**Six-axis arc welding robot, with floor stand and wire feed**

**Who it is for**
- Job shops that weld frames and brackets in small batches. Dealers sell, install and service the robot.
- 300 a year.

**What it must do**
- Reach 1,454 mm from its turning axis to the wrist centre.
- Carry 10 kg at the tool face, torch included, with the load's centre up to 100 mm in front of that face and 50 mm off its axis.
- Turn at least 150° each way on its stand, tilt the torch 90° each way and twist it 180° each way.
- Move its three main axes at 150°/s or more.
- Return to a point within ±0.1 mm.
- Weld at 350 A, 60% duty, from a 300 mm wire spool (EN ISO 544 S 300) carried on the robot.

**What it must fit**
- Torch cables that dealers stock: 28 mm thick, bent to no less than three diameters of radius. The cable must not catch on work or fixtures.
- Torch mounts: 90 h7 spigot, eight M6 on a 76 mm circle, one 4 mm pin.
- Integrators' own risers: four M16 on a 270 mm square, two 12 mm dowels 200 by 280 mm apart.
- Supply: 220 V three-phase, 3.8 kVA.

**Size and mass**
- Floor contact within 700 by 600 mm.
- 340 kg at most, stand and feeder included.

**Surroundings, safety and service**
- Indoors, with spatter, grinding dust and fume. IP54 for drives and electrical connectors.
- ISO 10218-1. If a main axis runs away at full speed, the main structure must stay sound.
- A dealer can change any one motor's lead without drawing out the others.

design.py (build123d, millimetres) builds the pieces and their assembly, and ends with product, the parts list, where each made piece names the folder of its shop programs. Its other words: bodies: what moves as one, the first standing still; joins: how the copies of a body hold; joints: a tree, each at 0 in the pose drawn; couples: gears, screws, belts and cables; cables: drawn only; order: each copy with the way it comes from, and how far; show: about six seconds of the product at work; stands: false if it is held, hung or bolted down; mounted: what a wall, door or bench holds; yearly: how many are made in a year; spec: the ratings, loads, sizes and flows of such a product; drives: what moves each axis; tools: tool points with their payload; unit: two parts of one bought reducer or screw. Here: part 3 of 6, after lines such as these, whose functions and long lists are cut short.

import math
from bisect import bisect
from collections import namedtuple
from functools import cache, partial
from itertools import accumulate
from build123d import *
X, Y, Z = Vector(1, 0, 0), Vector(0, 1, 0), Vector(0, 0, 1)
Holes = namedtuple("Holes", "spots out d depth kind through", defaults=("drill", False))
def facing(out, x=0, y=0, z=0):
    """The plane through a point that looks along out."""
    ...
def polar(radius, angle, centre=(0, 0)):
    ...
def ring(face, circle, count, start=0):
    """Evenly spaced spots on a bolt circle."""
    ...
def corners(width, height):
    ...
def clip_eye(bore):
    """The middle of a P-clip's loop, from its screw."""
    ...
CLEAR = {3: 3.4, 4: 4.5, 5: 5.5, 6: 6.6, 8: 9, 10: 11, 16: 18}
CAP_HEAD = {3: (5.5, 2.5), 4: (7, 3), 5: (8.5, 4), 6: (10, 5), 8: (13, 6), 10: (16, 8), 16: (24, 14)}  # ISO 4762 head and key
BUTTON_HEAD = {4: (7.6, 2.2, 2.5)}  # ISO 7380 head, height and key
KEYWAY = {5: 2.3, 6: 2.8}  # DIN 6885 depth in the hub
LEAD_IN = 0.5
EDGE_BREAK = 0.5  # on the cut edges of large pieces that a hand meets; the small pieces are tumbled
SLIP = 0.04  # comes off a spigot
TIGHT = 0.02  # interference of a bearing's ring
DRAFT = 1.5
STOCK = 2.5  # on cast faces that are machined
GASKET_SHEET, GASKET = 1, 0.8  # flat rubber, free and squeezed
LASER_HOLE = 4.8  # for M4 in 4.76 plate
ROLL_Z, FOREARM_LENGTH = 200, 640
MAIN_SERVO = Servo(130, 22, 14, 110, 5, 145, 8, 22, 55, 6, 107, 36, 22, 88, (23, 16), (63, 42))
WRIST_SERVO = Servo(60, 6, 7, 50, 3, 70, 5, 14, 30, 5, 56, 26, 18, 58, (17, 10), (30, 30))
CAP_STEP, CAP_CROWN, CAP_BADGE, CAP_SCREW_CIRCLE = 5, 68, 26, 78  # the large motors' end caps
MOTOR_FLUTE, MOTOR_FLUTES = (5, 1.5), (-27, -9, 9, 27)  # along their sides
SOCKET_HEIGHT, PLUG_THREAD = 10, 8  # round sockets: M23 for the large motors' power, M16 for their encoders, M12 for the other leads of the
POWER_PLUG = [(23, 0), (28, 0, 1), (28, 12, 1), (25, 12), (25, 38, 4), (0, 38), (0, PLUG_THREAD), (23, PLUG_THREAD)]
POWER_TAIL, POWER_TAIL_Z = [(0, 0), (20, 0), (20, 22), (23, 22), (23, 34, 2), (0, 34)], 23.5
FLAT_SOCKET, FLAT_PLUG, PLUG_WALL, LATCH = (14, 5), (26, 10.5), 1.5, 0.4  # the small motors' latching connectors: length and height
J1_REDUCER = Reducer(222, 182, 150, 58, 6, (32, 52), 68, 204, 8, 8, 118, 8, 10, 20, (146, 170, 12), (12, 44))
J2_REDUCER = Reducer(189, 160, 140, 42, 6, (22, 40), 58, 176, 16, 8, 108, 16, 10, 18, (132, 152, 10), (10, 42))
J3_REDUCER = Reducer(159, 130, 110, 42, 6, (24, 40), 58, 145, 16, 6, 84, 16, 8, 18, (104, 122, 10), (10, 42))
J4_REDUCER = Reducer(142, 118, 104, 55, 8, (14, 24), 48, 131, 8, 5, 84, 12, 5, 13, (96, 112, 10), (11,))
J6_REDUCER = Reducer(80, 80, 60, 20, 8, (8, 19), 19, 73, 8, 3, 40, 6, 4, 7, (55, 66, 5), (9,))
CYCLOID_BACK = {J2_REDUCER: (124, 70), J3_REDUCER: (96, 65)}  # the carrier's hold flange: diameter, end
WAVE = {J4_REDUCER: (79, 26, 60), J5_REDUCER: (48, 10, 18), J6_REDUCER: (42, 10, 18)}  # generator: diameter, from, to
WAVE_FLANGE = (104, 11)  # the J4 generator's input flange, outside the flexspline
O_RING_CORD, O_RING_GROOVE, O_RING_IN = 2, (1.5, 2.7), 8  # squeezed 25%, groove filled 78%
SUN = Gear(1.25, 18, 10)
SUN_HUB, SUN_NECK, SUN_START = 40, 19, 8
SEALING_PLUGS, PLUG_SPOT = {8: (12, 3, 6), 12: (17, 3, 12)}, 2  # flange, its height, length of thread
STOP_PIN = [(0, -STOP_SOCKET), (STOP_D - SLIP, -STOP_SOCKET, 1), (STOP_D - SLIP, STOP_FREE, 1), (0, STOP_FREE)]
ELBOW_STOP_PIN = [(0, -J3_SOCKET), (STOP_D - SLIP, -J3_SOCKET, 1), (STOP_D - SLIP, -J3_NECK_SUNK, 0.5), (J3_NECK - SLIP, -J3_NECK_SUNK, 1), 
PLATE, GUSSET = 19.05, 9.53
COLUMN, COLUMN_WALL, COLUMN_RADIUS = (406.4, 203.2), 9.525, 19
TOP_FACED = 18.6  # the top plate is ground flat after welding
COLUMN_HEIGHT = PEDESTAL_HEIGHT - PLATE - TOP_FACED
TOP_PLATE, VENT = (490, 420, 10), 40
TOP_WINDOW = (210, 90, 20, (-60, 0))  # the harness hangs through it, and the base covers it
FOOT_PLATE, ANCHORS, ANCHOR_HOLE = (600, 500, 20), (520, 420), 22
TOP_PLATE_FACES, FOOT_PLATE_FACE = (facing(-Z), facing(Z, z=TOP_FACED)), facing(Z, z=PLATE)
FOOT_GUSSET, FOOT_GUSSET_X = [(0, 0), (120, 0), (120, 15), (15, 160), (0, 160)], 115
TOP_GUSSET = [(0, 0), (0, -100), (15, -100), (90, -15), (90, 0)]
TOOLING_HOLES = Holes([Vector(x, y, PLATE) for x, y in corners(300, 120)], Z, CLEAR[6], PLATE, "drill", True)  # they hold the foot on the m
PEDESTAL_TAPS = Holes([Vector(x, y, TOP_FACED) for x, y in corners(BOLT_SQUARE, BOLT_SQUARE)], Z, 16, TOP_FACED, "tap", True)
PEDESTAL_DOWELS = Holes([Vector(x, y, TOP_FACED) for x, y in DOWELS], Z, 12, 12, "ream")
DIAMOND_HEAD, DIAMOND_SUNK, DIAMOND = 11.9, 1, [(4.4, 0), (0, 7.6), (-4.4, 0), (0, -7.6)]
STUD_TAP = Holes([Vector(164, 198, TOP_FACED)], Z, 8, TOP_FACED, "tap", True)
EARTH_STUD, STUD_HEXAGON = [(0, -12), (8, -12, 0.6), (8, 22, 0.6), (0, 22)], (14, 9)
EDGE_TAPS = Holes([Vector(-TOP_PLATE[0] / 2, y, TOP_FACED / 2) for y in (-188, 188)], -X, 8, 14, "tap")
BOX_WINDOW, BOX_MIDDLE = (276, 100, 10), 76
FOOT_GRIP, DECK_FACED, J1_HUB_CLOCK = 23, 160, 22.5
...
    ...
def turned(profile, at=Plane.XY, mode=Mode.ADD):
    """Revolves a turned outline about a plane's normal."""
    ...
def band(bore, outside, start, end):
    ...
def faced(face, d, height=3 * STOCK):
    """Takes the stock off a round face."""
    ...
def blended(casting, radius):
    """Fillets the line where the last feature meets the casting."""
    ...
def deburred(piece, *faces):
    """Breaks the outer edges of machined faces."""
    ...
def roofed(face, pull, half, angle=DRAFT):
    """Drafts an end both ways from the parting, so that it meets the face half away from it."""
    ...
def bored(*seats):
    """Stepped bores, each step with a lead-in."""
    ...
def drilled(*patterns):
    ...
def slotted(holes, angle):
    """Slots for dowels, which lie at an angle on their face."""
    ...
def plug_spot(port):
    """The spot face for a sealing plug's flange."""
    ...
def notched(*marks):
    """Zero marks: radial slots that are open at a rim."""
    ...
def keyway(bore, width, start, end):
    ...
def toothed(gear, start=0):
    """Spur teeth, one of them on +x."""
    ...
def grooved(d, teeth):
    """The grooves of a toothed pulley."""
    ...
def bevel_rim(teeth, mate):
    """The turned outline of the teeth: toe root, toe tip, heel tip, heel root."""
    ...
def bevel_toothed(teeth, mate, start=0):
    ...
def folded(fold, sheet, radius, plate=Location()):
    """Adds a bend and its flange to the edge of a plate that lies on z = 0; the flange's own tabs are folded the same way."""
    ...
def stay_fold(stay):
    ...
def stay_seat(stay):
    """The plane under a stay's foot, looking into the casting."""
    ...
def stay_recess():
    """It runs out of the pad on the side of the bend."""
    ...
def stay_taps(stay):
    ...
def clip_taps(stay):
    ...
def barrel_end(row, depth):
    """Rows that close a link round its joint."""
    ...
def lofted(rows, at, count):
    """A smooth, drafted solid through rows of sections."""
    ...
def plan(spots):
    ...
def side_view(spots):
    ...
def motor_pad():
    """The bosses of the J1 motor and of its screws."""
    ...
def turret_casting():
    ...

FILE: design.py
def make_turret():
    with BuildPart() as turret:
        add(turret_casting())
        faced(TURRET_SEAT.face, J1_REDUCER.flange + 8)
        raised(motor_pad(), Plane.XY, J1_MOTOR_Z, J1_MOTOR_Z + 2 * STOCK, mode=Mode.SUBTRACT)
        raised(stay_recess(), stay_seat(POST), -2 * STOCK, 0, mode=Mode.SUBTRACT)
        faced(J2_MOTOR_SEAT.face, J2_MOTOR_FACE)
        faced(J2_SEAT.face, 2 * HEAD_R)
        for spot in J2_STOPS.spots:
            faced(facing(-Y, *spot), STOP_ROOM, J2_STOP_Y - HEAD_Y)
        split(bisect_by=facing(Y, y=SPOOL_PAD_Y), keep=Keep.BOTTOM)
        bored(TURRET_SEAT, J1_MOTOR_SEAT, J2_SEAT, J2_MOTOR_SEAT, *J2_SOCKETS, HAND_HOLE)
        drilled(plug_spot(J1_GREASE), *J2_STOP_SETS)
        drilled(J1_CASE_TAPS, J1_MOTOR_TAPS, J2_CASE_TAPS, J2_MOTOR_TAPS, J2_STOPS, LID_TAPS, RIM_CLIP_TAP, SPOOL_TAPS, J1_GREASE, *J2_GREASE, DRAIN_HOLES, TURRET_ZERO, stay_taps(POST))
        notched(TURRET_MARK)
    return turret.part


@cache
def arm_skin():
    first, *waist, last = ARM_ROWS
    with BuildPart() as skin:
        add(lofted([*barrel_end(first, first[2]), *waist, *barrel_end(last, -last[2])[::-1]], ARM_PLANE, 40))
        for z, reducer, boss, pocket in ARM_HUBS:
            sideways(discs(boss, (0, z)), ARM_PARTING + 4, ARM_FACE + STOCK, 3)
            sideways(discs(pocket, (0, z)), ARM_OUTSIDE, ARM_FLOOR, 2, Mode.SUBTRACT)
            fillet(skin.edges(Select.LAST).filter_by(GeomType.CIRCLE), 3)
        for at, angle in ARM_LUGS:
            sideways(pad(LUG[0] + 3, LUG[1] + 3, 7, at, angle), ARM_PARTING + 4, LUG_Y + STOCK, 2)
            blended(skin, LUG_BLEND)
        sideways(pad(*CLIP_PAD, CLIP_PAD_AT), CLIP_Y + 32, CLIP_Y, 1.2)
        sideways(discs(SMALL_BOSS + 2, *side_view(TRUNK_TAPS.spots)), ARM_PARTING - 20, TRUNK_TAPS.spots[0].Y, 3)
    return skin.part


@cache
def arm_room():
    rows = [(x, back + ARM_WALL + 1, front - ARM_WALL - 1, outer + ARM_WALL, inner - ARM_WALL, n, mid - 2) for x, back, front, outer, inner, n, mid in ARM_ROOM_ROWS]
    with BuildPart() as room:
        add(lofted(rows, ARM_PLANE, 16))
        for at in ARM_WINDOWS:
            sideways(pad(ARM_WINDOW[1], ARM_WINDOW[0], 20, at), ARM_PARTING - 10, CLIP_Y - 20, DRAFT)
    return room.part


def make_lower_arm():
    with BuildPart() as arm:
        add(arm_skin())
        add(arm_room(), mode=Mode.SUBTRACT)
        split(bisect_by=facing(Y, y=LUG_Y), keep=Keep.BOTTOM)
        for seat, (z, reducer, boss, pocket) in zip(ARM_SEATS, ARM_HUBS):
            faced(seat.face, boss)
            turned(band(*RING_SEATS[reducer], ARM_FLOOR - STOCK, ARM_POCKET_Y), facing(Y, z=z), Mode.SUBTRACT)
        bored(*ARM_SEATS)
        drilled(*ARM_HOLES, ARM_VENTS, CLIP_TAPS, TRUNK_TAPS, ARM_EARTH_TAP, LUG_HOLES)
        slotted(ARM_DOWELS, HUB_DOWEL_ANGLE)
        notched(*ARM_MARKS)
    return arm.part


ROLL_AXIS = facing(X, z=ROLL_Z)

@cache
def elbow_skin():
    with BuildPart() as case:
        raised(taut(BELT_CASE), ROLL_AXIS, CASE_REAR - 10, CASE_FRONT + 10)
        roofed(ROLL_AXIS.offset(CASE_FRONT), Y, 0)
        fillet([e for e in case.edges() if e.bounding_box().min.X > CASE_FRONT - 10 and e.center() != Vector(CASE_FRONT, 0, ROLL_Z)], 7)
        roofed(facing(-X, CASE_REAR - STOCK), Y, ROLL_MOTOR_Y + 20, 1.2)
    with BuildPart() as rails:
        for x in RAIL_X:
            for side in (1, -1):
                sideways(pad(RAIL[0], 50, 4, (x, RAIL_TOP - 25)), 0, side * RAIL[1], DRAFT)
    low, high = BRACKET_PAD
    with BuildPart() as skin:
        for end in (ELBOW_LEFT, ELBOW_RIGHT):
            sideways(flat(ELBOW_WEB), 0, end, DRAFT)
        sides = skin.faces().filter_by(Axis.Y)
        fillet([e for e in sides.edges() if e.center().Z < ROLL_Z - 5], ELBOW_EDGE)
        turned(BARREL, ROLL_AXIS)
        blended(skin, 8)
        roofed(J4_SEAT.face.offset(STOCK), Y, BARREL_D / 2)
        add(case.part)
        blended(skin, 3)
        sideways(discs(J3_PAD), -20, HEAD_Y - STOCK, DRAFT)
        sideways(pad(J3_MOTOR_PAD, J3_MOTOR_PAD, 22), 10, J3_MOTOR_Y + STOCK, DRAFT)
        blended(skin, 3)
        sideways(discs(PORT_BOSS, PORT_AT), 2, PORT_Y + STOCK, DRAFT)
        blended(skin, 6)
        for end in (HEAD_Y - STOCK, ELBOW_WALL):
            sideways(discs(BUFFER_BOSS, *side_view(J3_STOPS)), 0, end, DRAFT)
        for end in (GREASE_PAD_HALF, -GREASE_PAD_HALF):
            sideways(pad(*GREASE_PAD, GREASE_PAD_AT), 0, end, DRAFT)
        sideways(discs(SMALL_BOSS, *side_view(JUNCTION_TAPS.spots)), JUNCTION_Y + 12, JUNCTION_Y, 3)
        for end in (ELBOW_LEFT - 3, ELBOW_RIGHT + 6):
            sideways(pad(24, high - low, 3, (ELBOW_REAR - STOCK + 11, (low + high) / 2)), 0, end, DRAFT)
        add(rails.part)
        blended(skin, 5)
    return skin.part


@cache
def elbow_rooms():
    """The barrel with the belt case, the hollow of the web, and the reducer's bore."""
    with BuildPart() as barrel:
        raised(taut(BELT_CASE, -CASE_WALL), ROLL_AXIS, CASE_REAR - 20, ROLL_MOTOR_X - STOCK)
        turned(band(0, ROLL_BOSS, ROLL_BEARING_SEAT.face.origin.X - STOCK, CASE_FRONT), ROLL_AXIS, Mode.SUBTRACT)
        turned(BARREL_ROOM, ROLL_AXIS)
    with BuildPart() as web:
        sideways(flat(ELBOW_ROOM), ELBOW_RIGHT + ELBOW_WALL, ELBOW_LEFT - ELBOW_WALL)
        fillet(web.edges().filter_by(Plane.XZ), 5)
        for end in (PORT_Y + 30, ELBOW_RIGHT - 30):
            sideways(discs(PORT_D + 2, PORT_AT), 0, end, DRAFT)
    with BuildPart() as bore:
        d, depth = J3_SEAT.steps[1]
        turned([(0, -110), (36, -110), (40, STOCK - depth), (d - 5, STOCK - depth), (d - 5, HEAD_Y), (d - 10, 40), (0, 40)], J3_SEAT.face)
    return barrel.part, web.part, bore.part


def motor_window(window, notch):
    """Seen from the belt case."""
    with BuildSketch() as sketch:
        add(pad(*window))
        add(pad(*notch, SOCKET_NOTCH_AT))
    return sketch.sketch


ROLL_WINDOW = facing(-X, 0, ROLL_MOTOR_Y, ROLL_Z)


def make_elbow_housing():
    with BuildPart() as floor:
        raised(taut(BELT_CASE, -CASE_WALL - 0.5), ROLL_AXIS, CASE_REAR, ROLL_MOTOR_X)
        turned(band(0, ROLL_BOSS + 1, CASE_REAR, CASE_FRONT), ROLL_AXIS, Mode.SUBTRACT)
    with BuildPart() as elbow:
        add(elbow_skin())
        add(list(elbow_rooms()), mode=Mode.SUBTRACT)
        for face in (J4_SEAT.face, BRACKET_FACE):
            split(bisect_by=face, keep=Keep.BOTTOM)
        raised(taut(BELT_CASE, CASE_MARGIN), ROLL_AXIS, CASE_REAR - 10, CASE_REAR, mode=Mode.SUBTRACT)
        add(floor.part, mode=Mode.SUBTRACT)
        raised(motor_window(MOTOR_WINDOW, SOCKET_NOTCH), ROLL_WINDOW, -CASE_REAR, -CASE_FRONT - 5, mode=Mode.SUBTRACT)
        faced(ROLL_BEARING_SEAT.face, ROLL_BOSS + 4)
        faced(J3_SEAT.face, J3_PAD + 2)
        for spot in J3_STOPS:
            faced(facing(-Y, *spot), STOP_ROOM)
        faced(J3_MOTOR_SEAT.face, J3_PAD + 18)
        faced(PORT_FACE, PORT_BOSS + 2)
        deburred(elbow, J3_SEAT.face, J3_MOTOR_SEAT.face, PORT_FACE, J4_SEAT.face, BRACKET_FACE)
        bored(J3_SEAT, J3_MOTOR_SEAT, J4_SEAT, ROLL_BEARING_SEAT, *J3_SOCKETS)
        drilled(J3_CASE_TAPS, J3_MOTOR_TAPS, *J3_STOP_SETS, J4_CASE_TAPS, ROLL_PLATE_TAPS, CASE_TAPS, PORT_TAPS, RAIL_TAPS, JUNCTION_TAPS, BRACKET_TAPS, *J3_GREASE)
        notched(ELBOW_MARK, BARREL_MARK)
    return elbow.part


@cache
def forearm_skin():
    with BuildPart() as hub:
        turned(ROOT_HUB, facing(X))
        roofed(ROOT_SEAT.face.offset(STOCK), Y, ROOT_D / 2)
        sideways(flat(ROOT_SLOPE), -FORK_SEAM, FORK_SEAM, mode=Mode.SUBTRACT)
    with BuildPart() as skin:
        for side in (1, -1):
            sideways(taut(FORK_SIDE, FORK_SEAM * math.tan(math.radians(1.2))), 0, side * (FORK_SEAM + STOCK), 1.2)
        add(hub.part)
        sideways(taut(ZERO_LUG), 0, ZERO_LUG_Y, 1.2)
        for side in (1, -1):
            sideways(taut(FORK_SIDE, -FORK_RIM), side * (FORK_SEAM + STOCK), side * FORK_WEB, 3, Mode.SUBTRACT)
            sideways(discs(COVER_BOSS - 2, *FORK_SCREWS), side * (FORK_FLOOR - 1), side * (FORK_SEAM + STOCK), DRAFT)
            sideways(discs(TRUNNION_PAD), side * (FORK_FLOOR - 1), side * (FORK_FLOOR + STOCK), 3)
    return skin.part


def arch(grow):
    """The opening between the beams, seen from above."""
    with BuildSketch() as sketch:
        with Locations((ARCH_X, 0)):
            Ellipse(ARCH_DEPTH + grow, FORK_CLEAR + grow)
            Rectangle(200, 2 * (FORK_CLEAR + grow), align=(Align.MIN, Align.CENTER))
    return sketch.sketch


def at_bay_motor(side, sketch):
    """A sketch about a wrist motor's shaft, with its plugs toward +x, in the forearm's side view."""
    return Pos(WRIST_MOTOR_X[side], WRIST_MOTOR_Z) * Rot(Z=90 - 90 * side) * sketch


def bay_window(side):
    return at_bay_motor(side, pad(*BAY_WINDOW, (PLUG_ROOM / 2, 0)))


@cache
def forearm_rooms():
    """The torch cable's tunnel with the gap of the fork, and the motor bay above it."""
    rear, front, half, floor = BAY
    with BuildPart() as tunnel:
        outline = [(FORK_GAP, TUNNEL_TOP, TUNNEL_RADIUS), (-FORK_GAP, TUNNEL_TOP, TUNNEL_RADIUS), (-FORK_GAP, -FORK_GAP, 60), (FORK_GAP, -FORK_GAP, 60)]
        raised(flat(outline), Plane.YZ, ROOT_INSIDE, ROOT_HUB[-1][1])
        raised(flat(outline[:2] + [c[:2] for c in outline[2:]]), Plane.YZ, ROOT_HUB[-1][1], 0)
        raised(arch(0), Plane.XY, -FORK_GAP, 2 * FORK_GAP)
        for side in (1, -1):
            turned(FORK_PAD, facing(Y * side), Mode.SUBTRACT)
            turned(FORK_KNOB, facing(Y * side, FORK_KNOB_AT[0], 0, FORK_KNOB_AT[1]), Mode.SUBTRACT)
    with BuildPart() as bay:
        sideways(taut(FORK_SIDE, -FORK_RIM), -half, half)
        raised(pad(front - rear, 4 * half, 0, ((front + rear) / 2, 0)), Plane.XY, floor, 2 * FORK_GAP, mode=Mode.INTERSECT)
        raised(arch(FORK_RIM), Plane.XY, 0, 2 * FORK_GAP, mode=Mode.SUBTRACT)
        for side in (1, -1):
            sideways(bay_window(side), side * (half - 1), side * (FORK_FLOOR + 1))
    return tunnel.part, bay.part


def make_forearm():
    with BuildPart() as forearm:
        add(forearm_skin())
        add(list(forearm_rooms()), mode=Mode.SUBTRACT)
        split(bisect_by=ROOT_SEAT.face, keep=Keep.BOTTOM)
        for side in (1, -1):
            split(bisect_by=facing(Y * side, y=side * FORK_SEAM), keep=Keep.BOTTOM)
            faced(FORK_SEATS[side].face, TRUNNION_PAD + 2)
            faced(facing(-Y * side, y=side * FORK_GAP), TRUNNION_PAD)
            sideways(at_bay_motor(side, flat(PLATE_POCKET)), side * WRIST_MOTOR_Y, side * FORK_SEAM, mode=Mode.SUBTRACT)
            bored(FORK_SEATS[side])
            drilled(FORK_TAPS[side], FORK_PLATE_TAPS[side], TRUNNION_FIXINGS[side])
        bored(ROOT_SEAT)
        drilled(ROOT_HOLES, BAY_HOLE, FORK_ZERO)
        notched(ROOT_MARK)
    return forearm.part


@cache
def wrist_skin():
    with BuildPart() as cheek:
        for end in (CHEEK_HALF, -CHEEK_HALF):
            raised(flat(CHEEK), Plane.XY, 0, end, DRAFT)
        fillet([e for e in cheek.faces().filter_by(Axis.Z).edges() if e.center().Y < -40 and e.center().X < NOSE_X], 2.5)
    with BuildPart() as skin:
        turned(band(0, 2 * EAR_R, EAR_RIGHT - 2 * STOCK, EAR_LEFT + 2 * STOCK), facing(Y))
        for seat in (J5_SEAT, J6_SEAT):
            roofed(seat.face.offset(STOCK), Z, EAR_R)
        turned(WRIST_BARREL, facing(X))
        add(cheek.part)
        roofed(NOSE_SEAT.face.offset(STOCK), Z, EAR_LEFT)
        for start in (EAR_R + 1, -EAR_R - 1):
            raised(pad(200, 2 * SLOT_HALF + 3, 10, (SLOT_X + 1 - 100, 0)), Plane.XY, start, 0, DRAFT, Mode.SUBTRACT)
    return skin.part


def make_wrist_housing():
    with BuildPart() as wrist:
        add(wrist_skin())
        for seat in (NOSE_SEAT, J5_SEAT):
            split(bisect_by=seat.face, keep=Keep.BOTTOM)
        faced(J6_SEAT.face, 2 * EAR_R + 2)
        bored(NOSE_SEAT, J5_SEAT, J6_SEAT)
        drilled(plug_spot(J6_GREASE[1]))
        drilled(NOSE_TAPS, J5_CASE_TAPS, EAR_TAPS, WRIST_ZERO, *J5_GREASE, *J6_GREASE)
    return wrist.part


def edgeward(rounds, screw):
    """The direction from a screw to the nearest edge of its cover."""
    return (taut(rounds).wire().closest_points(Vertex(*screw, 0))[0] - Vector(screw)).normalized()


def scallops(rounds, screws, width):
    """A notch from each screw out through the cover's edge."""
    with BuildSketch() as sketch:
        for screw in screws:
            out = edgeward(rounds, screw)
            with Locations(Vector(screw) + out * COVER_EDGE / 2):
                SlotCenterToCenter(COVER_EDGE, width, math.degrees(math.atan2(out.Y, out.X)))
    return sketch.sketch


def cover_skin(rounds, depth, screws):
    """The outside of a rounded tray, with its stock below z = 0, scalloped for its screws."""
    with BuildPart() as skin:
        raised(taut(rounds), Plane.XY, -COVER_STOCK, depth, 2)
        fillet(skin.edges().group_by(Axis.Z)[-1], COVER_EDGE)
        raised(scallops(rounds, screws, SCALLOP + 1.5 + depth / 14), Plane.XY, depth + 1, COVER_GRIP + 1.6, 2, Mode.SUBTRACT)
    return skin.part


def cover_room(rounds, depth, screws, seat):
    with BuildPart() as room:
        raised(taut(rounds, -COVER_WALL), Plane.XY, -COVER_STOCK, depth - COVER_WALL, 2)
        fillet(room.edges().group_by(Axis.Z)[-1], COVER_EDGE - COVER_WALL)
        raised(scallops(rounds, screws, SCALLOP + 1 + depth / 14 + 2 * COVER_WALL), Plane.XY, depth, -COVER_STOCK, 2, Mode.SUBTRACT)
        if seat:
            raised(discs(SEAL_BOSS), seat.face, 0, 1 - seat.steps[-1][1], 15, Mode.SUBTRACT)
    return room.part


def cover_holes(screws):
    return Holes([Vector(x, y, COVER_GRIP) for x, y in screws], Z, CLEAR[4], COVER_GRIP, "drill", True)


def make_cover(rounds, depth, screws, seat=None, taps=None):
    with BuildPart() as cover:
        add(cover_skin(rounds, depth, screws))
        add(cover_room(rounds, depth, screws, seat), mode=Mode.SUBTRACT)
        split(bisect_by=Plane.XY)
        raised(scallops(rounds, screws, SCALLOP), Plane.XY, COVER_GRIP, depth, mode=Mode.SUBTRACT)
        drilled(cover_holes(screws))
        if seat:
            bored(seat)
            drilled(taps)
    return cover.part


ROLL_COVER = (BELT_CASE, ROLL_COVER_DEPTH, CASE_SCREWS)
RIGHT_COVER = (FORK_SIDE, FORK_COVER_DEPTH, FORK_SCREWS)
LEFT_COVER = ([(x, -y, r) for x, y, r in FORK_SIDE[::-1]], FORK_COVER_DEPTH, [(x, -y) for x, y in FORK_SCREWS])


def make_roll_cover():
    return make_cover(*ROLL_COVER, ROLL_COVER_SEAT, LEAD_BUSH_TAPS)


def make_right_fork_cover():
    return make_cover(*RIGHT_COVER)


def make_left_fork_cover():
    return make_cover(*LEFT_COVER)


# ================================================================ Turned and milled pieces
def make_round(profile, *holes):
    with BuildPart() as piece:
        turned(profile)
        if holes:
            drilled(*holes)
    return piece.part


def make_j1_sleeve():
    with BuildPart() as sleeve:
        turned(J1_SLEEVE)
        turned(band(SLEEVE_GROOVE[0], SLEEVE_CIRCLE, *SLEEVE_GROOVE[1:]), mode=Mode.SUBTRACT)
        drilled(SLEEVE_HOLES)
    return sleeve.part


def make_centre_gear():
    with BuildPart() as gear:
        turned(CENTRE_GEAR_BLANK)
        drilled(GEAR_HOLES)
        toothed(CENTRE_GEAR)
    return gear.part


def make_j1_pinion():
    with BuildPart() as pinion:
        turned(PINION_BLANK)
        keyway(MAIN_SERVO.shaft, MAIN_SERVO.key, 0, PINION_BLANK[-1][1])
        drilled(PINION_SET)
        toothed(J1_PINION)
    return pinion.part


def make_belt_pulley():
    with BuildPart() as pulley:
        turned(PULLEY)
        keyway(WRIST_SERVO.shaft, WRIST_SERVO.key, PULLEY[0][1], PULLEY_END)
        grooved(PULLEY_D, PULLEY_TEETH)
        drilled(PULLEY_SET)
    return pulley.part


def make_pulley_flange():
    return make_round(PULLEY_FLANGE)


def make_roll_pulley():
    with BuildPart() as pulley:
        turned(ROLL_PULLEY)
        grooved(ROLL_PULLEY_D, ROLL_TEETH)
        drilled(ROLL_PULLEY_HOLES)
    return pulley.part


def make_roll_tube():
    return make_round(ROLL_TUBE, TUBE_TAPS, TUBE_HOLES)


def make_roll_sleeve():
    return make_round(ROLL_SLEEVE)


def make_guide_tube():
    return make_round(GUIDE_TUBE)


def keyholes(hand):
    """Each lead's hole, and the neck through which it snaps in from the bore. The two bushes face each other, so they are of opposite hand."""
    return [(Holes([Vector(*polar(LANE_R, hand * angle), THROAT_END)], Z, d, THROAT_END, "drill", True),
             pad(LANE_R / 2, KEYHOLE_NECK * d, 1.6, polar(0.8 * LANE_R, hand * angle), hand * angle)) for d, angle in BORE_LANES]


def make_keyhole_bush(profile, hand, *holes):
    with BuildPart() as bush:
        add(make_round(profile, *holes))
        for hole, neck in keyholes(hand):
            drilled(hole)
            raised(neck, Plane.XY, 0, THROAT_END, mode=Mode.SUBTRACT)
    return bush.part


def make_root_bush():
    return make_keyhole_bush(ROOT_BUSH, 1)


def make_lead_bush():
    return make_keyhole_bush(LEAD_BUSH, -1, LEAD_BUSH_HOLES)


def make_stop_pin():
    return make_round(STOP_PIN)


def make_elbow_stop_pin():
    return make_round(ELBOW_STOP_PIN)


def make_trunnion():
    with BuildPart() as trunnion:
        turned(TRUNNION)
        turned(band(0, *TRUNNION_GROOVE), mode=Mode.SUBTRACT)
        drilled(TRUNNION_HOLES)
    return trunnion.part


def key_slot(length, width, middle):
    """A parallel key's outline along z, for Plane.YZ."""
    with BuildSketch() as sketch:
        with Locations((0, middle)):
            SlotOverall(length, width, rotation=90)
    return sketch.sketch


def make_input_shaft():
    d, start, end = INPUT_END
    with BuildPart() as shaft:
        turned(INPUT_SHAFT)
        turned(band(CLIP_GROOVE[0], 2 * d, *CLIP_GROOVE[1:]), mode=Mode.SUBTRACT)
        raised(pad(d, d, 0, (INPUT_FLAT + d / 2, 0)), Plane.XY, start, end - 0.2, mode=Mode.SUBTRACT)
        raised(key_slot(*INPUT_KEY, INPUT_KEY_Y), Plane.YZ, KEY_SEAT, d, mode=Mode.SUBTRACT)
        drilled(DRAW_HOLE, DRAW_SPOT)
    return shaft.part


def make_generator_nut():
    return make_round(GENERATOR_NUT)


def make_ear_cap():
    return make_round(EAR_CAP, EAR_CAP_HOLES, EAR_CAP_SPOTS, J6_CASE_TAPS)

PINION_RIM, GEAR_RIM = bevel_rim(BEVEL_PINION_TEETH, BEVEL_GEAR_TEETH), bevel_rim(BEVEL_GEAR_TEETH, BEVEL_PINION_TEETH)
PINION_WEB = (PINION_RIM[0][1], J6_FACE - SHIM)
BEVEL_PINION = [(12, PINION_WEB[0]), *PINION_RIM, (PINION_RIM[-1][0], J6_FACE + 3, 0.5), (J6_REDUCER.hub + 2 * SLIP, J6_FACE + 3, 0.5), (J6_REDUCER.hub + 2 * SLIP, PINION_WEB[1]), (12, PINION_WEB[1])]
BEVEL_HOLES = Holes(ring(facing(-Z, z=PINION_WEB[0]), J6_REDUCER.hub_circle, J6_REDUCER.hub_count), -Z, CLEAR[4], PINION_WEB[1] - PINION_WEB[0], "drill", True)
FLANGE_BLANK = [(FLANGE_SHAFT[-1][0], GEAR_RIM[0][1]), *GEAR_RIM, *FLANGE_SHAFT]


def make_bevel_pinion():
    with BuildPart() as pinion:
        turned(BEVEL_PINION)
        drilled(BEVEL_HOLES)
        bevel_toothed(BEVEL_PINION_TEETH, BEVEL_GEAR_TEETH)
    return pinion.part


def make_flange_shaft():
    with BuildPart() as shaft:
        turned(FLANGE_BLANK)
        turned(band(RING_GROOVE[0], FLANGE_BEARING[1], *RING_GROOVE[1:]), mode=Mode.SUBTRACT)
        drilled(FLANGE_TAPS, FLANGE_PIN)
        bevel_toothed(BEVEL_GEAR_TEETH, BEVEL_PINION_TEETH, 180 / BEVEL_GEAR_TEETH)
    return shaft.part


def nose_outline():
    """The barrel with its cheek, seen from the tool."""
    with BuildSketch() as sketch:
        Circle(WRIST_BARREL[4][0] / 2)
        add(pad(-CHEEK[0][1], 2 * CHEEK_HALF, 4, (CHEEK[0][1] / 2, 0)))
        fillet([v for v in sketch.vertices() if abs(abs(v.Y) - CHEEK_HALF) < 0.01 and v.X > CHEEK[0][1] + 5], 10)
    return sketch.sketch


def make_nose_cap():
    with BuildPart() as cap:
        turned(NOSE_CAP)
        raised(nose_outline(), Plane.XY, 0, NOSE_CAP_FACE, mode=Mode.INTERSECT)
        drilled(NOSE_CAP_HOLES, NOSE_CAP_SPOTS)
        notched(NOSE_MARK)
    return cap.part


def make_wrist_liner():
    return make_round(LINER)


def make_flange_bush():
    return make_round(FLANGE_BUSH)


def make_torch_adapter():
    with BuildPart() as adapter:
        turned(ADAPTER)
        drilled(ADAPTER_HOLES, ADAPTER_SPOTS, MOUNT_TAPS, MOUNT_PINS)
        slotted(ADAPTER_PIN, FLANGE_PIN_ANGLE)
        notched(ADAPTER_MARK)
    return adapter.part


def make_spool_spindle():
    with BuildPart() as spindle:
        turned(SPINDLE)
        turned(band(SPINDLE_RELIEF[0], SPINDLE_HOLE, *SPINDLE_RELIEF[1:]), mode=Mode.SUBTRACT)
        drilled(SPINDLE_TAP)
    return spindle.part


def make_spool_hub():
    return make_round(SPOOL_HUB, HUB_PIN, HUB_POCKETS)


NUT_GRIPS = ring(facing(Z, z=DRAG_NUT[3][1]), 2 * NUT_FLUTE_R, NUT_FLUTES)


def make_drag_nut():
    with BuildPart() as nut:
        turned(DRAG_NUT)
        raised(discs(NUT_FLUTE, *plan(NUT_GRIPS)), Plane.XY, NUT_GRIPS[0].Z, NUT_TOP, mode=Mode.SUBTRACT)
        drilled(NUT_TAP)
    return nut.part


def make_coupling_bush():
    return make_round(COUPLING_BUSH, BUSH_HOLES)


# ================================================================ Plate and sheet
def make_plate(outline, thickness, cutouts=(), holes=()):
    with BuildPart() as plate:
        with BuildSketch():
            add(outline)
            for cutout in cutouts:
                add(cutout, mode=Mode.SUBTRACT)
        extrude(amount=thickness)
        if holes:
            drilled(*holes)
    return plate.part


def make_pedestal_column():
    inside = [size - 2 * COLUMN_WALL for size in COLUMN]
    return make_plate(pad(*COLUMN, COLUMN_RADIUS), COLUMN_HEIGHT, [pad(*inside, COLUMN_RADIUS - COLUMN_WALL)])


def top_blank():
    return make_plate(pad(*TOP_PLATE), TOP_FACED, [pad(*TOP_WINDOW)])


def make_pedestal_top():
    with BuildPart() as top:
        add(top_blank())
        chamfer(top.edges().filter_by(Plane.XY), EDGE_BREAK)
        drilled(PEDESTAL_TAPS, PEDESTAL_DOWELS, STUD_TAP, EDGE_TAPS)
    return top.part


def foot_blank():
    return make_plate(pad(*FOOT_PLATE), PLATE, [discs(VENT), discs(ANCHOR_HOLE, *corners(*ANCHORS))])


def make_pedestal_foot():
    with BuildPart() as foot:
        add(foot_blank())
        deburred(foot, FOOT_PLATE_FACE)
        drilled(TOOLING_HOLES)
    return foot.part


def make_foot_gusset():
    return make_plate(flat(FOOT_GUSSET), GUSSET)


def make_top_gusset():
    return make_plate(flat(TOP_GUSSET), GUSSET)


HAN_TAPS = Holes([Vector(middle + x, y, PANEL_SHEET) for middle in HAN_X for x, y in corners(*HAN_SCREWS)], Z, 4, PANEL_SHEET, "tap", True)
EARTH_TAP = Holes([Vector(*EARTH_AT, PANEL_SHEET)], Z, 6, PANEL_SHEET, "tap", True)
HATCH_TAPS = Holes([Vector(HATCH_AT[0] + x, HATCH_AT[1] + y, PANEL_SHEET) for x, y in HATCH_SCREWS], Z, 4, PANEL_SHEET, "tap", True)
BOARD_POSTS = Holes([Vector(x, y, HATCH_SHEET - STANDOFF) for x, y in corners(*BOARD_SCREWS)], -Z, 3, STANDOFF, "tap", True)
STANDOFF_HOLES = Holes([Vector(x, y, HATCH_SHEET) for x, y in corners(*BOARD_SCREWS)], Z, 4.2, HATCH_SHEET, "drill", True)


def connector_blank():
    cutouts = [*[pad(*HAN_CUT, (x, 0)) for x in HAN_X], discs(CLEAR[5], *PANEL_SCREWS), discs(SOCKET_HOLE, WELD_SOCKET_AT), discs(12.5, *GAS_AT), pad(*HATCH_WINDOW, HATCH_AT)]
    return make_plate(pad(*PANEL), PANEL_SHEET, cutouts, [HAN_TAPS, EARTH_TAP, HATCH_TAPS])


def make_connector_plate():
    with BuildPart() as plate:
        add(connector_blank())
        deburred(plate, *PANEL_FACES)
    return plate.part


def make_plate_gasket():
    return make_plate(pad(*PANEL), GASKET_SHEET, [pad(*BOX_WINDOW), discs(CLEAR[5], *PANEL_SCREWS)])


def make_battery_hatch():
    return make_plate(pad(*HATCH), HATCH_SHEET, [discs(CLEAR[4], *HATCH_SCREWS)], [STANDOFF_HOLES])


def make_hatch_gasket():
    return make_plate(pad(*HATCH), GASKET_SHEET, [pad(*HATCH_WINDOW), discs(CLEAR[4], *HATCH_SCREWS)])


def make_gasket(rounds, width, screws):
    with BuildSketch() as opening:
        add(taut(rounds, -width))
        add(discs(COVER_BOSS, *screws), mode=Mode.SUBTRACT)
    return make_plate(taut(rounds, -0.3), GASKET_SHEET, [opening.sketch, discs(CLEAR[4], *screws)])


def make_roll_gasket():
    return make_gasket(BELT_CASE, CASE_WALL - 2, CASE_SCREWS)


def make_fork_gasket():
    return make_gasket(FORK_SIDE, FORK_RIM, FORK_SCREWS)


def make_motor_collar():
    return make_plate(motor_window(MOTOR_COLLAR, COLLAR_TAB), COLLAR_FOAM, [pad(WRIST_SERVO.size, WRIST_SERVO.size, WRIST_SERVO.corner)])


def make_battery_board():
    pegs = [(k * CELL_PEG_AT[0], k * CELL_PEG_AT[1] + y) for y in (CELL_Y, -CELL_Y) for k in (1, -1)]
    return make_plate(pad(*BOARD), BOARD_THICKNESS, [discs(3.2, *corners(*BOARD_SCREWS)), discs(CELL_PEG, *pegs)])


def make_turret_lid():
    centre, motor = (TURRET_REAR, 0), MAIN_SERVO.size + 8
    cutouts = [discs(2 * LID_INNER_R, centre), pad(400, 400, 0, (LID_FRONT + 200, 0)), pad(motor, motor, MAIN_SERVO.corner, J1_MOTOR_AT, J1_MOTOR_ANGLE), discs(CLEAR[5], *plan(LID_TAPS.spots))]
    return make_plate(discs(2 * LID_R, centre), LID_SHEET, cutouts)


def make_port_cover():
    return make_plate(discs(PORT_BOSS - 2), LID_SHEET, [discs(GROMMET[3][0]), discs(CLEAR[4], *[(x - PORT_AT[0], z - PORT_AT[1]) for x, z in side_view(PORT_TAPS.spots)])])


def make_tie_plate():
    return make_plate(flat(TIE_PLATE), LID_SHEET, [pad(8, 3, 1, spot) for spot in TIE_SLOTS] + [discs(CLEAR[8])])


def make_clamp_ring(r):
    bore, outside = CLAMP_RINGS[r]
    return make_plate(discs(outside), RING_SHEET, [discs(bore), discs(CLEAR[r.hub_screw], *plan(hub_taps(r).spots))])


def make_shoulder_ring():
    return make_clamp_ring(J2_REDUCER)


def make_elbow_ring():
    return make_clamp_ring(J3_REDUCER)


MOTOR_PLATE_TAPS = Holes(ring(facing(-Z), WRIST_SERVO.circle, 4, 45), -Z, WRIST_SERVO.screw, MOTOR_SHEET, "tap", True)


def make_motor_plate(outline, ears):
    """It slides in its slots to tension the belt."""
    with BuildSketch() as slots:
        with Locations(*ears):
            SlotCenterToCenter(MOTOR_SLOT, LASER_HOLE)
    return make_plate(flat(outline), MOTOR_SHEET, [discs(WRIST_SERVO.pilot + 0.3), slots.sketch], [MOTOR_PLATE_TAPS])


def make_roll_motor_plate():
    return make_motor_plate(ROLL_PLATE, ROLL_EARS)


def make_fork_motor_plate():
    return make_motor_plate(FORK_PLATE, FORK_EARS)


def make_bevel_shim():
    return make_plate(discs(J6_REDUCER.hub - 2), SHIM, [discs(J6_REDUCER.bore), discs(CLEAR[4], *plan(BEVEL_HOLES.spots))])


def make_nose_shim():
    return make_plate(discs(123), SHIM, [discs(FLANGE_BEARING[1] + 1), discs(CLEAR[4], *plan(NOSE_CAP_HOLES.spots))])


def insulator_holes(d, spots):
    return Holes([Vector(x, y, INSULATOR) for x, y in spots], Z, d, INSULATOR, "drill", True)


TORCH_INSULATOR_HOLES = [insulator_holes(BUSHED_HOLE, plan(MOUNT_TAPS.spots)), insulator_holes(MOUNT_PINS.d + 0.2, plan(MOUNT_PINS.spots))]
FEEDER_INSULATOR_HOLES = [insulator_holes(BUSHED_HOLE, FEEDER_SCREWS)]


def make_torch_insulator():
    return make_plate(discs(90), INSULATOR, [discs(FLANGE_BORE)], TORCH_INSULATOR_HOLES)


def make_feeder_insulator():
    return make_plate(pad(*FEEDER_FOOT, (0, FEEDER_FOOT_Y)), INSULATOR, holes=FEEDER_INSULATOR_HOLES)


def make_feeder_bracket():
    with BuildPart() as bracket:
        extrude(flat(FEEDER_BRACKET), BRACKET_SHEET)
        for fold in FEEDER_FOLDS:
            folded(fold, BRACKET_SHEET, BRACKET_RADIUS)
        drilled(FEEDER_PLUG_HOLES, SPARE_FIXING)
    return bracket.part


FEEDER_PLUG_HOLES = Holes([Vector(polar(k, FEEDER_PLUG_ANGLE, FEEDER_PLUG_AT)) for k in FEEDER_PLUG_SCREWS], -Z, LASER_HOLE, BRACKET_SHEET, "drill", True)


def make_spool_bracket():
    with BuildPart() as bracket:
        add(make_plate(flat(SPOOL_BRACKET), SPOOL_SHEET, [discs(SPINDLE_HOLE, SPOOL_AT), discs(CLEAR[8], *[(-x, z) for x, z in side_view(SPOOL_TAPS.spots)])], [COVER_PIN]))
        folded(SPOOL_FOLDS[0], SPOOL_SHEET, SPOOL_RADIUS)
    return bracket.part


def make_stay(stay):
    with BuildPart() as piece:
        extrude(flat(stay.outline), STAY_SHEET)
        folded(stay_fold(stay), STAY_SHEET, STAY_RADIUS)
        drilled(clip_taps(stay))
    return piece.part


def make_harness_hanger():
    return make_stay(HANGER)


def make_harness_post():
    return make_stay(POST)


def spool_cup(inset):
    """The clear cover's form, open toward +z."""
    slope = math.tan(math.radians(CUP_DRAFT))
    with BuildPart() as cup:
        turned([(0, inset), (CUP_D - 2 * inset * (1 - slope), inset), (CUP_D + 2 * (CUP_DEPTH * slope - inset), CUP_DEPTH), (0, CUP_DEPTH)])
        fillet(cup.edges().filter_by(GeomType.CIRCLE).sort_by(Axis.Z)[0], CUP_EDGE - inset)
    return cup.part


CUP_HOLES = [Holes([Vector()], -Z, SPINDLE_SEAT + 1, CUP_WALL, "drill", True), Holes([Vector(polar(COVER_PIN_R, 90 - WIRE_GAP_ANGLE))], -Z, COVER_PIN.d + 0.1, CUP_WALL, "drill", True)]


def wire_gap():
    """On the cover's +x side, for Plane.YZ."""
    height = CUP_DEPTH + WIRE_GAP_RADIUS - WIRE_GAP_FLOOR
    return pad(WIRE_GAP, height, WIRE_GAP_RADIUS, (0, WIRE_GAP_FLOOR + height / 2))


def make_spool_cover():
    with BuildPart() as cover:
        add(spool_cup(0))
        add(spool_cup(CUP_WALL), mode=Mode.SUBTRACT)
        drilled(*CUP_HOLES)
        raised(wire_gap(), Plane.YZ, 0, CUP_D, mode=Mode.SUBTRACT)
    return cover.part


# ================================================================ Bought units
def motor_frame(m):
    """The motor's square section, fluted at the corners for its screws."""
    with BuildSketch() as sketch:
        RectangleRounded(m.size, m.size, m.corner)
        with PolarLocations(m.circle / 2 + 2 * m.screw, 4, 45):
            SlotCenterToCenter(4 * m.screw, 2.1 * m.screw, mode=Mode.SUBTRACT)
    return sketch.sketch


def motor_sockets(m):
    """The feet of the power socket and the encoder socket, on the motor's +x side."""
    return facing(X, m.shelves[0], 0, -m.stack - m.brake / 2), facing(X, m.shelves[1], 0, -m.stack - m.brake - m.cap / 2)


def flat_socket(width, foot=Plane.XY, mode=Mode.ADD):
    """A latching socket, keyed by one cut corner."""
    (length, height), (_, *square) = FLAT_SOCKET, corners(FLAT_SOCKET[0], width)
    raised(flat([(length / 2, width / 2 - 3), (length / 2 - 3, width / 2), *square]), foot, 0, height, mode=mode)
    raised(pad(length + 2 * LATCH, 4, 0), foot, height - 2, height - 1, mode=mode)


def socketed(m, k):
    foot, size = motor_sockets(m)[k], m.sockets[k]
    if m.size == WRIST_SERVO.size:
        raised(pad(FLAT_SOCKET[0], size, 0), foot, -3, 0)
        flat_socket(size, foot)
    else:
        faced(foot, size + 8, m.size)
        turned(band(0, size, -8, SOCKET_HEIGHT), foot)


def make_power_plug():
    """An angled plug, its cable leaving along +x."""
    with BuildPart() as plug:
        turned(POWER_PLUG)
        turned(POWER_TAIL, facing(X, z=POWER_TAIL_Z))
    return plug.part


def make_flat_plug(width):
    """Its cable leaves along +x."""
    with BuildPart() as plug:
        extrude(pad(FLAT_PLUG[0], width + 2 * PLUG_WALL, 2), FLAT_PLUG[1])
        chamfer(plug.faces().sort_by(Axis.Z)[-1].edges(), 1)
        flat_socket(width, mode=Mode.SUBTRACT)
    return plug.part


def make_stator(m):
    """Flange on z = 0, shaft toward +z."""
    with BuildPart() as stator:
        raised(pad(m.size, m.size, m.corner), Plane.XY, -m.flange, 0)
        raised(motor_frame(m), Plane.XY, -m.stack, -m.flange)
        chamfer(stator.edges().group_by(Axis.Z)[0], LEAD_IN)
        if m.size == MAIN_SERVO.size:
            with BuildSketch() as flutes:
                with PolarLocations(m.size / 2, 4), Locations(*[(0, y) for y in MOTOR_FLUTES]):
                    Rectangle(2 * MOTOR_FLUTE[1], MOTOR_FLUTE[0])
            raised(flutes.sketch, Plane.XY, -m.stack, -m.flange, mode=Mode.SUBTRACT)
        turned([(0, 0), (m.pilot, 0), (m.pilot, m.spigot, LEAD_IN), (0, m.spigot)])
        turned(band(0, m.shaft + 0.06, -m.stack, m.spigot), mode=Mode.SUBTRACT)
        turned(band(0, m.size / 2 + 1, m.flange - m.stack - 0.1, 0.1 - m.flange), mode=Mode.SUBTRACT)
        drilled(Holes(ring(Plane.XY, m.circle, 4, 45), Z, CLEAR[m.screw], m.flange))
    return stator.part


def make_rotor(m):
    with BuildPart() as rotor:
        tail = -m.stack - m.brake - m.cap / 2
        turned([(0, tail), (m.shaft, tail), (m.shaft, m.reach, LEAD_IN), (0, m.reach)])
        turned(band(0, m.size / 2, m.flange - m.stack, -m.flange))
        raised(key_slot(m.reach / 2, m.key, 0.7 * m.reach), Plane.YZ, 0, m.shaft / 2 + KEYWAY[m.key] - 0.3)
        drilled(Holes([Z * m.reach], Z, m.key, 3 * m.key, "tap"))
    return rotor.part


def make_brake(m):
    with BuildPart() as brake:
        raised(motor_frame(m), Plane.XY, -m.stack - m.brake, -m.stack)
        turned([(m.shaft + 1, -m.stack), (1.3 * m.size, -m.stack), (1.3 * m.size, -m.stack - m.brake, 0.16 * m.size), (m.shaft + 1, -m.stack - m.brake)], mode=Mode.INTERSECT)
        socketed(m, 0)
    return brake.part


def make_encoder(m):
    top = -m.stack - m.brake
    with BuildPart() as encoder:
        turned([(0, top - m.cap), (m.cap_d, top - m.cap, 2), (m.cap_d, top), (m.shaft + 1, top), (m.shaft + 1, top - m.cap / 2 - 1), (0, top - m.cap / 2 - 1)])
        if m.size == MAIN_SERVO.size:
            step = facing(-Z, z=top - m.cap + CAP_STEP)
            turned(band(CAP_CROWN, m.cap_d, 0, CAP_STEP), step, Mode.SUBTRACT)
            turned(band(0, CAP_BADGE, CAP_STEP - LEAD_IN, CAP_STEP), step, Mode.SUBTRACT)
            heads = plan(ring(Plane.XY, CAP_SCREW_CIRCLE, 4, 45))
            raised(discs(CAP_HEAD[3][0], *heads), step, 0, 3)
            raised(discs(CAP_HEAD[3][1], *heads), step, 1, 3, mode=Mode.SUBTRACT)
        socketed(m, 1)
    return encoder.part


def hub_taps(r):
    return Holes(ring(facing(-Z), r.hub_circle, r.hub_count), -Z, r.hub_screw, r.thread, "tap")


def make_reducer_case(r):
    """The output face lies on z = 0, the reducer above it."""
    bore, outside, width = r.bearing
    with BuildPart() as case:
        turned([(0, r.lip), (r.body, r.lip), (r.body, r.length, LEAD_IN), (0, r.length)])
        if r.flange > r.body:
            turned(band(0, r.flange, *r.seat))
        inside = WAVE[r][0] + 2.2 if r in WAVE else r.hub + 0.1
        turned(band(0, inside, 0, r.length), mode=Mode.SUBTRACT)
        for z in r.races:
            turned(band(0, outside, z, z + width), mode=Mode.SUBTRACT)
        if r in WAVE:
            turned(band(0, bore + 0.1, 0, r.races[0]), mode=Mode.SUBTRACT)
        else:
            depth, groove = O_RING_GROOVE
            turned(band(r.body - 2 * depth, r.flange, r.seat[1] + O_RING_IN - groove / 2, r.seat[1] + O_RING_IN + groove / 2), mode=Mode.SUBTRACT)
        drilled(Holes(ring(facing(Z, z=r.seat[1]), r.circle, r.count), Z, CLEAR[r.screw], r.seat[1] - r.seat[0]))
    return case.part


def make_main_bearing(r):
    bore, outside, width = r.bearing
    return make_round(band(bore + 0.06, outside, 0, width))

def make_carrier(r):
    bore, outside, width = r.bearing
    with BuildPart() as carrier:
        turned([(r.bore, 0), (r.hub, 0, LEAD_IN), (r.hub, r.length), (r.bore, r.length)])
        for z in r.races:
            turned(band(bore, outside, z - 0.03, z + width + 0.03), mode=Mode.SUBTRACT)
        if r in CYCLOID_BACK:
            turned(band(r.bore, CYCLOID_BACK[r][0], r.length, CYCLOID_BACK[r][1]))
            turned(band(SUN.module * (SUN.teeth + 2) + 0.4, r.bore, 2, 2 + SUN.width))
            drilled(CARRIER_DOWEL)
        else:
            for (d, start), (_, end) in (J1_INPUT[1:3], J1_INPUT[3:5], (J1_INPUT[5], J1_INPUT[7])):
                turned(band(0, d + 0.06, start - 0.05, end + 0.05), mode=Mode.SUBTRACT)
            drilled(Holes([Vector(J1_PORT_AT).rotate(Axis.Z, -J1_HUB_CLOCK)], -Z, J1_PORT_D, r.length))
        drilled(hub_taps(r))
    return carrier.part


def make_input_gear(end):
    """The cycloidal reducer's own input gear, bored and keyed for the motor, whose face lies on z = 0."""
    m, tip = MAIN_SERVO, SUN.module * (SUN.teeth + 2)
    with BuildPart() as gear:
        turned([(m.shaft, SUN_START, LEAD_IN), (SUN_HUB, SUN_START), (SUN_HUB, m.reach + 8, 2), (SUN_NECK, m.reach + 8), (SUN_NECK, end - SUN.width), (tip, end - SUN.width),
                (tip, end), (CLEAR[6], end), (CLEAR[6], m.reach), (m.shaft, m.reach)])
        keyway(m.shaft, m.key, SUN_START, m.reach)
        toothed(SUN, end - SUN.width)
    return gear.part


def make_flexspline(r):
    """The output hub with the thin cup that the generator bends."""
    (d, start, end), (bore, outside, width) = WAVE[r], r.bearing
    shoulder = r.races[0] + width - 0.05
    return make_round([(r.bore, 0, LEAD_IN), (r.hub, 0, LEAD_IN), (r.hub, r.lip - 0.05), (bore, r.lip - 0.05), (bore, shoulder), (d + 1.8, shoulder), (d + 1.8, r.length - 1),
                       (d + 0.1, r.length - 1), (d + 0.1, start - 0.5), (r.bore, start - 0.5)], hub_taps(r))


def make_roll_generator():
    (d, start, end), (flange, width) = WAVE[J4_REDUCER], WAVE_FLANGE
    return make_round([(J4_REDUCER.bore, start), (d, start), (d, end - width), (flange, end - width), (flange, end, LEAD_IN), (J4_REDUCER.bore, end)], WAVE_TAPS)


def make_wrist_generator(r, face, way):
    """Measured from the middle of the fork, as the reducer's output face is. The flat in its hub has a ramp, so that the shaft finds it."""
    (d, *ends), (bore, start, shoulder), flat_x = WAVE[r], INPUT_END, INPUT_FLAT + 0.02
    with BuildPart() as generator:
        turned(band(GENERATOR_HUB, d, *[face + way * z for z in ends]))
        turned([(bore, GENERATOR_HUB_Y), (GENERATOR_HUB, GENERATOR_HUB_Y), (GENERATOR_HUB, shoulder), (bore, shoulder, 0.3)])
        sideways(flat([(flat_x, start), (bore / 2 + 0.5, start), (bore / 2 + 0.5, shoulder), (flat_x, shoulder - 1.2)]), -bore / 2, bore / 2)
    return generator.part


def make_inner_ring(bore, outside, width):
    shoulder = bore + 0.32 * (outside - bore)
    return make_round([(bore, 0, 0.3), (shoulder, 0), (shoulder, width), (bore, width, 0.3)])


def make_outer_ring(bore, outside, width):
    inside = bore + 0.32 * (outside - bore) + 0.5
    return make_round([(inside, 0), (outside, 0, 0.3), (outside, width, 0.3), (inside, width)])


def make_seal(bore, outside, width):
    """A radial shaft seal, its lip toward +z."""
    step, web = (outside - bore) / 5, width / 3
    return make_round([(bore + step, 0), (outside, 0), (outside, width, 0.3), (outside - step, width), (outside - step, web), (bore + 2.5 * step, web), (bore + 2 * step, 2.5 * web),
                       (bore, 2.5 * web), (bore, 2 * web)])


def make_o_ring(bore):
    with BuildPart() as o_ring:
        Torus((bore + O_RING_CORD) / 2, O_RING_CORD / 2)
    return o_ring.part


def make_belt(centres, driven_d):
    # Round the driven pulley at the origin and the motor's pulley on +x; its teeth are left off
    rounds = [(0, 0, driven_d / 2), (centres, 0, PULLEY_D / 2)]
    return make_plate(taut(rounds, BELT_BACK), BELT_WIDTH, [taut(rounds, 0.02)])


def hexagon(across):
    with BuildSketch() as sketch:
        RegularPolygon(across / 2, 6, major_radius=False)
    return sketch.sketch


@cache
def make_cap_screw(d, length):
    head, key = CAP_HEAD[d]
    with BuildPart() as screw:
        turned([(0, -length), (d, -length, min(0.12 * d, 0.6)), (d, 0), (head, 0), (head, d, 0.09 * d), (0, d)])
        raised(hexagon(key), Plane.XY, 0.45 * d, d, mode=Mode.SUBTRACT)
    return screw.part


def make_button_screw(d, length):
    head, height, key = BUTTON_HEAD[d]
    with BuildPart() as screw:
        turned([(0, -length), (d, -length, 0.12 * d), (d, 0), (head, 0), (head, 0.15 * height), (0.9 * head, 0.4 * height), (0.42 * head, height), (0, height)])
        raised(hexagon(key), Plane.XY, 0.4 * height, height, mode=Mode.SUBTRACT)
    return screw.part


def make_set_screw(d, length):
    with BuildPart() as screw:
        turned([(0, -length), (d, -length, min(0.12 * d, 0.6)), (d, 0), (0, 0)])
        raised(hexagon(d / 2), Plane.XY, -0.39 * length, 0, mode=Mode.SUBTRACT)
    return screw.part


def make_sealing_plug(d):
    flange, height, length = SEALING_PLUGS[d]
    with BuildPart() as plug:
        turned([(0, -length), (d, -length, 0.6), (d, 0), (flange, 0), (flange, height, 0.6), (0, height)])
        raised(hexagon(d / 2), Plane.XY, height - d / 2, height, mode=Mode.SUBTRACT)
    return plug.part


def make_grease_nipple():
    with BuildPart() as nipple:
        turned([(0, -6), (8, -6, 0.6), (8, 0), (7, 3), (4.5, 7), (6.5, 8.5), (6.5, 10), (3, 12), (0, 12)])
        extrude(hexagon(9), 3)
    return nipple.part


def make_earth_stud():
    with BuildPart() as stud:
        turned(EARTH_STUD)
        extrude(hexagon(STUD_HEXAGON[0]), STUD_HEXAGON[1])
    return stud.part


def make_dowel(d, length):
    return make_round([(0, 0), (d, 0, d / 10), (d, length, d / 10), (0, length)])


def make_diamond_dowel():
    shank, length = PEDESTAL_DOWELS.d + TIGHT, PEDESTAL_DOWELS.depth
    with BuildPart() as dowel:
        turned([(0, -DIAMOND_SUNK), (DIAMOND_HEAD, -DIAMOND_SUNK), (DIAMOND_HEAD, length, 1), (0, length)])
        raised(flat(DIAMOND), Plane.XY, -DIAMOND_SUNK, length, mode=Mode.INTERSECT)
        turned([(0, -length), (shank, -length, 1), (shank, -DIAMOND_SUNK), (0, -DIAMOND_SUNK)])
    return dowel.part


def make_nut(d, across, height):
    return make_plate(hexagon(across), height, [discs(d)])


def make_lock_nut():
    """ISO 7040 M5."""
    with BuildPart() as nut:
        add(make_nut(5, 8, 4.7))
        turned([(5, 4.7), (7.5, 4.7), (6.4, 6.2), (5, 6.2)])
    return nut.part


def make_drag_washer():
    bore, outside, sheet = DRAG_WASHER
    bow = SPINDLE_SHOULDER - HUB_END + DRAG_PRELOAD - sheet
    with BuildPart() as washer:
        with BuildSketch(Plane.XZ):
            with BuildLine():
                for z in (0, sheet):
                    ThreePointArc((-outside / 2 - 0.1, bow + z), (0, z), (outside / 2 + 0.1, bow + z))
                for x in (-outside / 2 - 0.1, outside / 2 + 0.1):
                    Line((x, bow), (x, bow + sheet))
            make_face()
        extrude(amount=outside, both=True)
        turned(band(bore, outside, -1, outside), mode=Mode.INTERSECT)
    return washer.part


def make_open_ring(bore, outside, thickness, gap):
    return make_plate(discs(outside), thickness, [discs(bore), pad(outside, gap, 0, (outside / 2, 0))])


def coded(face, way, pins):
    """Coding pins at some corners of a mating face, and bushes at the others."""
    d, length = CODE_PIN
    for k, spot in enumerate(CODE_SPOTS):
        if k in pins:
            turned([(0, 0), (d, 0), (d, length, 1), (0, length)], facing(Z * way, *spot, face))
        else:
            drilled(Holes([Vector(*spot, face)], Z * way, d + 0.2, length + 1))


def lock_pegs(z):
    d, reach = LOCK_PEG
    raised(discs(d, (LOCK_PEG_Y, z), (-LOCK_PEG_Y, z)), Plane.YZ, -reach, reach)


def make_han_housing(code):
    with BuildPart() as housing:
        extrude(pad(*HAN_FLANGE), HAN_FOOT)
        extrude(pad(*HAN_BODY), HAN_HEIGHT)
        raised(pad(HAN_CUT[0] - 1, HAN_CUT[1] - 4, 3), Plane.XY, -12, 0)
        raised(discs(CLEAR[4], *corners(*HAN_SCREWS)), Plane.XY, 0, HAN_HEIGHT, mode=Mode.SUBTRACT)
        lock_pegs(HAN_HEIGHT - LOCK_PEG_Z)
        coded(HAN_HEIGHT, 1, code)
    return housing.part


def make_han_hood(code):
    half, end = HAN_BODY[0] / 2, HAN_BODY[1] / 2
    with BuildPart() as hood:
        extrude(pad(*HAN_BODY), HOOD_SHOULDER)
        loft([Plane.XY.offset(z) * pad(2 * half, length, HAN_BODY[2]) for z, length in ((HOOD_SHOULDER, 2 * end), (HOOD_HEIGHT, HOOD_TOP))])
        chamfer(hood.faces().sort_by(Axis.Z)[-1].edges(), 2)
        raised(flat(HOOD_PANEL), Plane.YZ, -half - 1, half + 1)
        turned(HOOD_GLAND, Plane.XY.offset(HOOD_HEIGHT))
        lock_pegs(LOCK_PEG_Z)
        coded(0, -1, [k for k in range(len(CODE_SPOTS)) if k not in code])
    return hood.part


def make_han_lever():
    """A locking lever that straddles one end of housing and hood."""
    half, end, (d, reach) = HAN_BODY[0] / 2, HAN_BODY[1] / 2, LOCK_PEG
    with BuildPart() as lever:
        raised(flat([(12, -16, 5), (30, -18, 5), (end + 12, -2, 2), (end + 12, 8, 2), (36, 6, 4), (30, 18, 4), (16, 16, 4), (24, 0, 4)]), Plane.YZ, -half - 4, half + 4)
        for z in (LOCK_PEG_Z, -LOCK_PEG_Z):
            raised(discs(7, (LOCK_PEG_Y, z)), Plane.YZ, -half - 5.5, half + 5.5)
            raised(discs(d, (LOCK_PEG_Y, z)) + pad(LOCK_PEG_Y, LOCK_NECK, 0, (LOCK_PEG_Y / 2, z)), Plane.YZ, -reach, reach, mode=Mode.SUBTRACT)
        raised(pad(2 * half, 2 * end + 12, 0), Plane.XY, -HAN_HEIGHT, HAN_HEIGHT, mode=Mode.SUBTRACT)
    return lever.part


def make_cable_clip(bore):
    """A cushioned P-clip, its loop along y."""
    eye = clip_eye(bore)
    with BuildPart() as clip:
        extrude(pad(eye.X + 8, CLIP_WIDTH, 2, (eye.X / 2 - 4, 0)), CLIP_BAND)
        turned(band(bore, bore + 2 * CLIP_BAND, -CLIP_WIDTH / 2, CLIP_WIDTH / 2), facing(Y, *eye))
        drilled(Holes([Vector()], -Z, CLEAR[6], CLIP_BAND))
    return clip.part


def make_earth_lug():
    with BuildPart() as lug:
        add(make_plate(taut([(0, 0, 6), (-15, 0, 2.5)]), EARTH_LUG, [discs(6.4)]))
        turned(band(4, 5.6, 9, 18), facing(-X, z=3))
    return lug.part


def make_junction_box():
    with BuildPart() as box:
        extrude(pad(*JUNCTION[:2], 3), JUNCTION[2])
        fillet(box.faces().sort_by(Axis.Z)[-1].edges(), 2)
        for socket, plug in zip(JUNCTION_SOCKETS, JUNCTION_PLUGS):
            turned(band(0, plug[0][0], 0, SOCKET_HEIGHT), socket)
        extrude(pad(JUNCTION_EARS + 14, 20, 4), 3)
        drilled(Holes(ring(facing(-Z), JUNCTION_EARS, 2), -Z, CLEAR[4], 3))
    return box.part
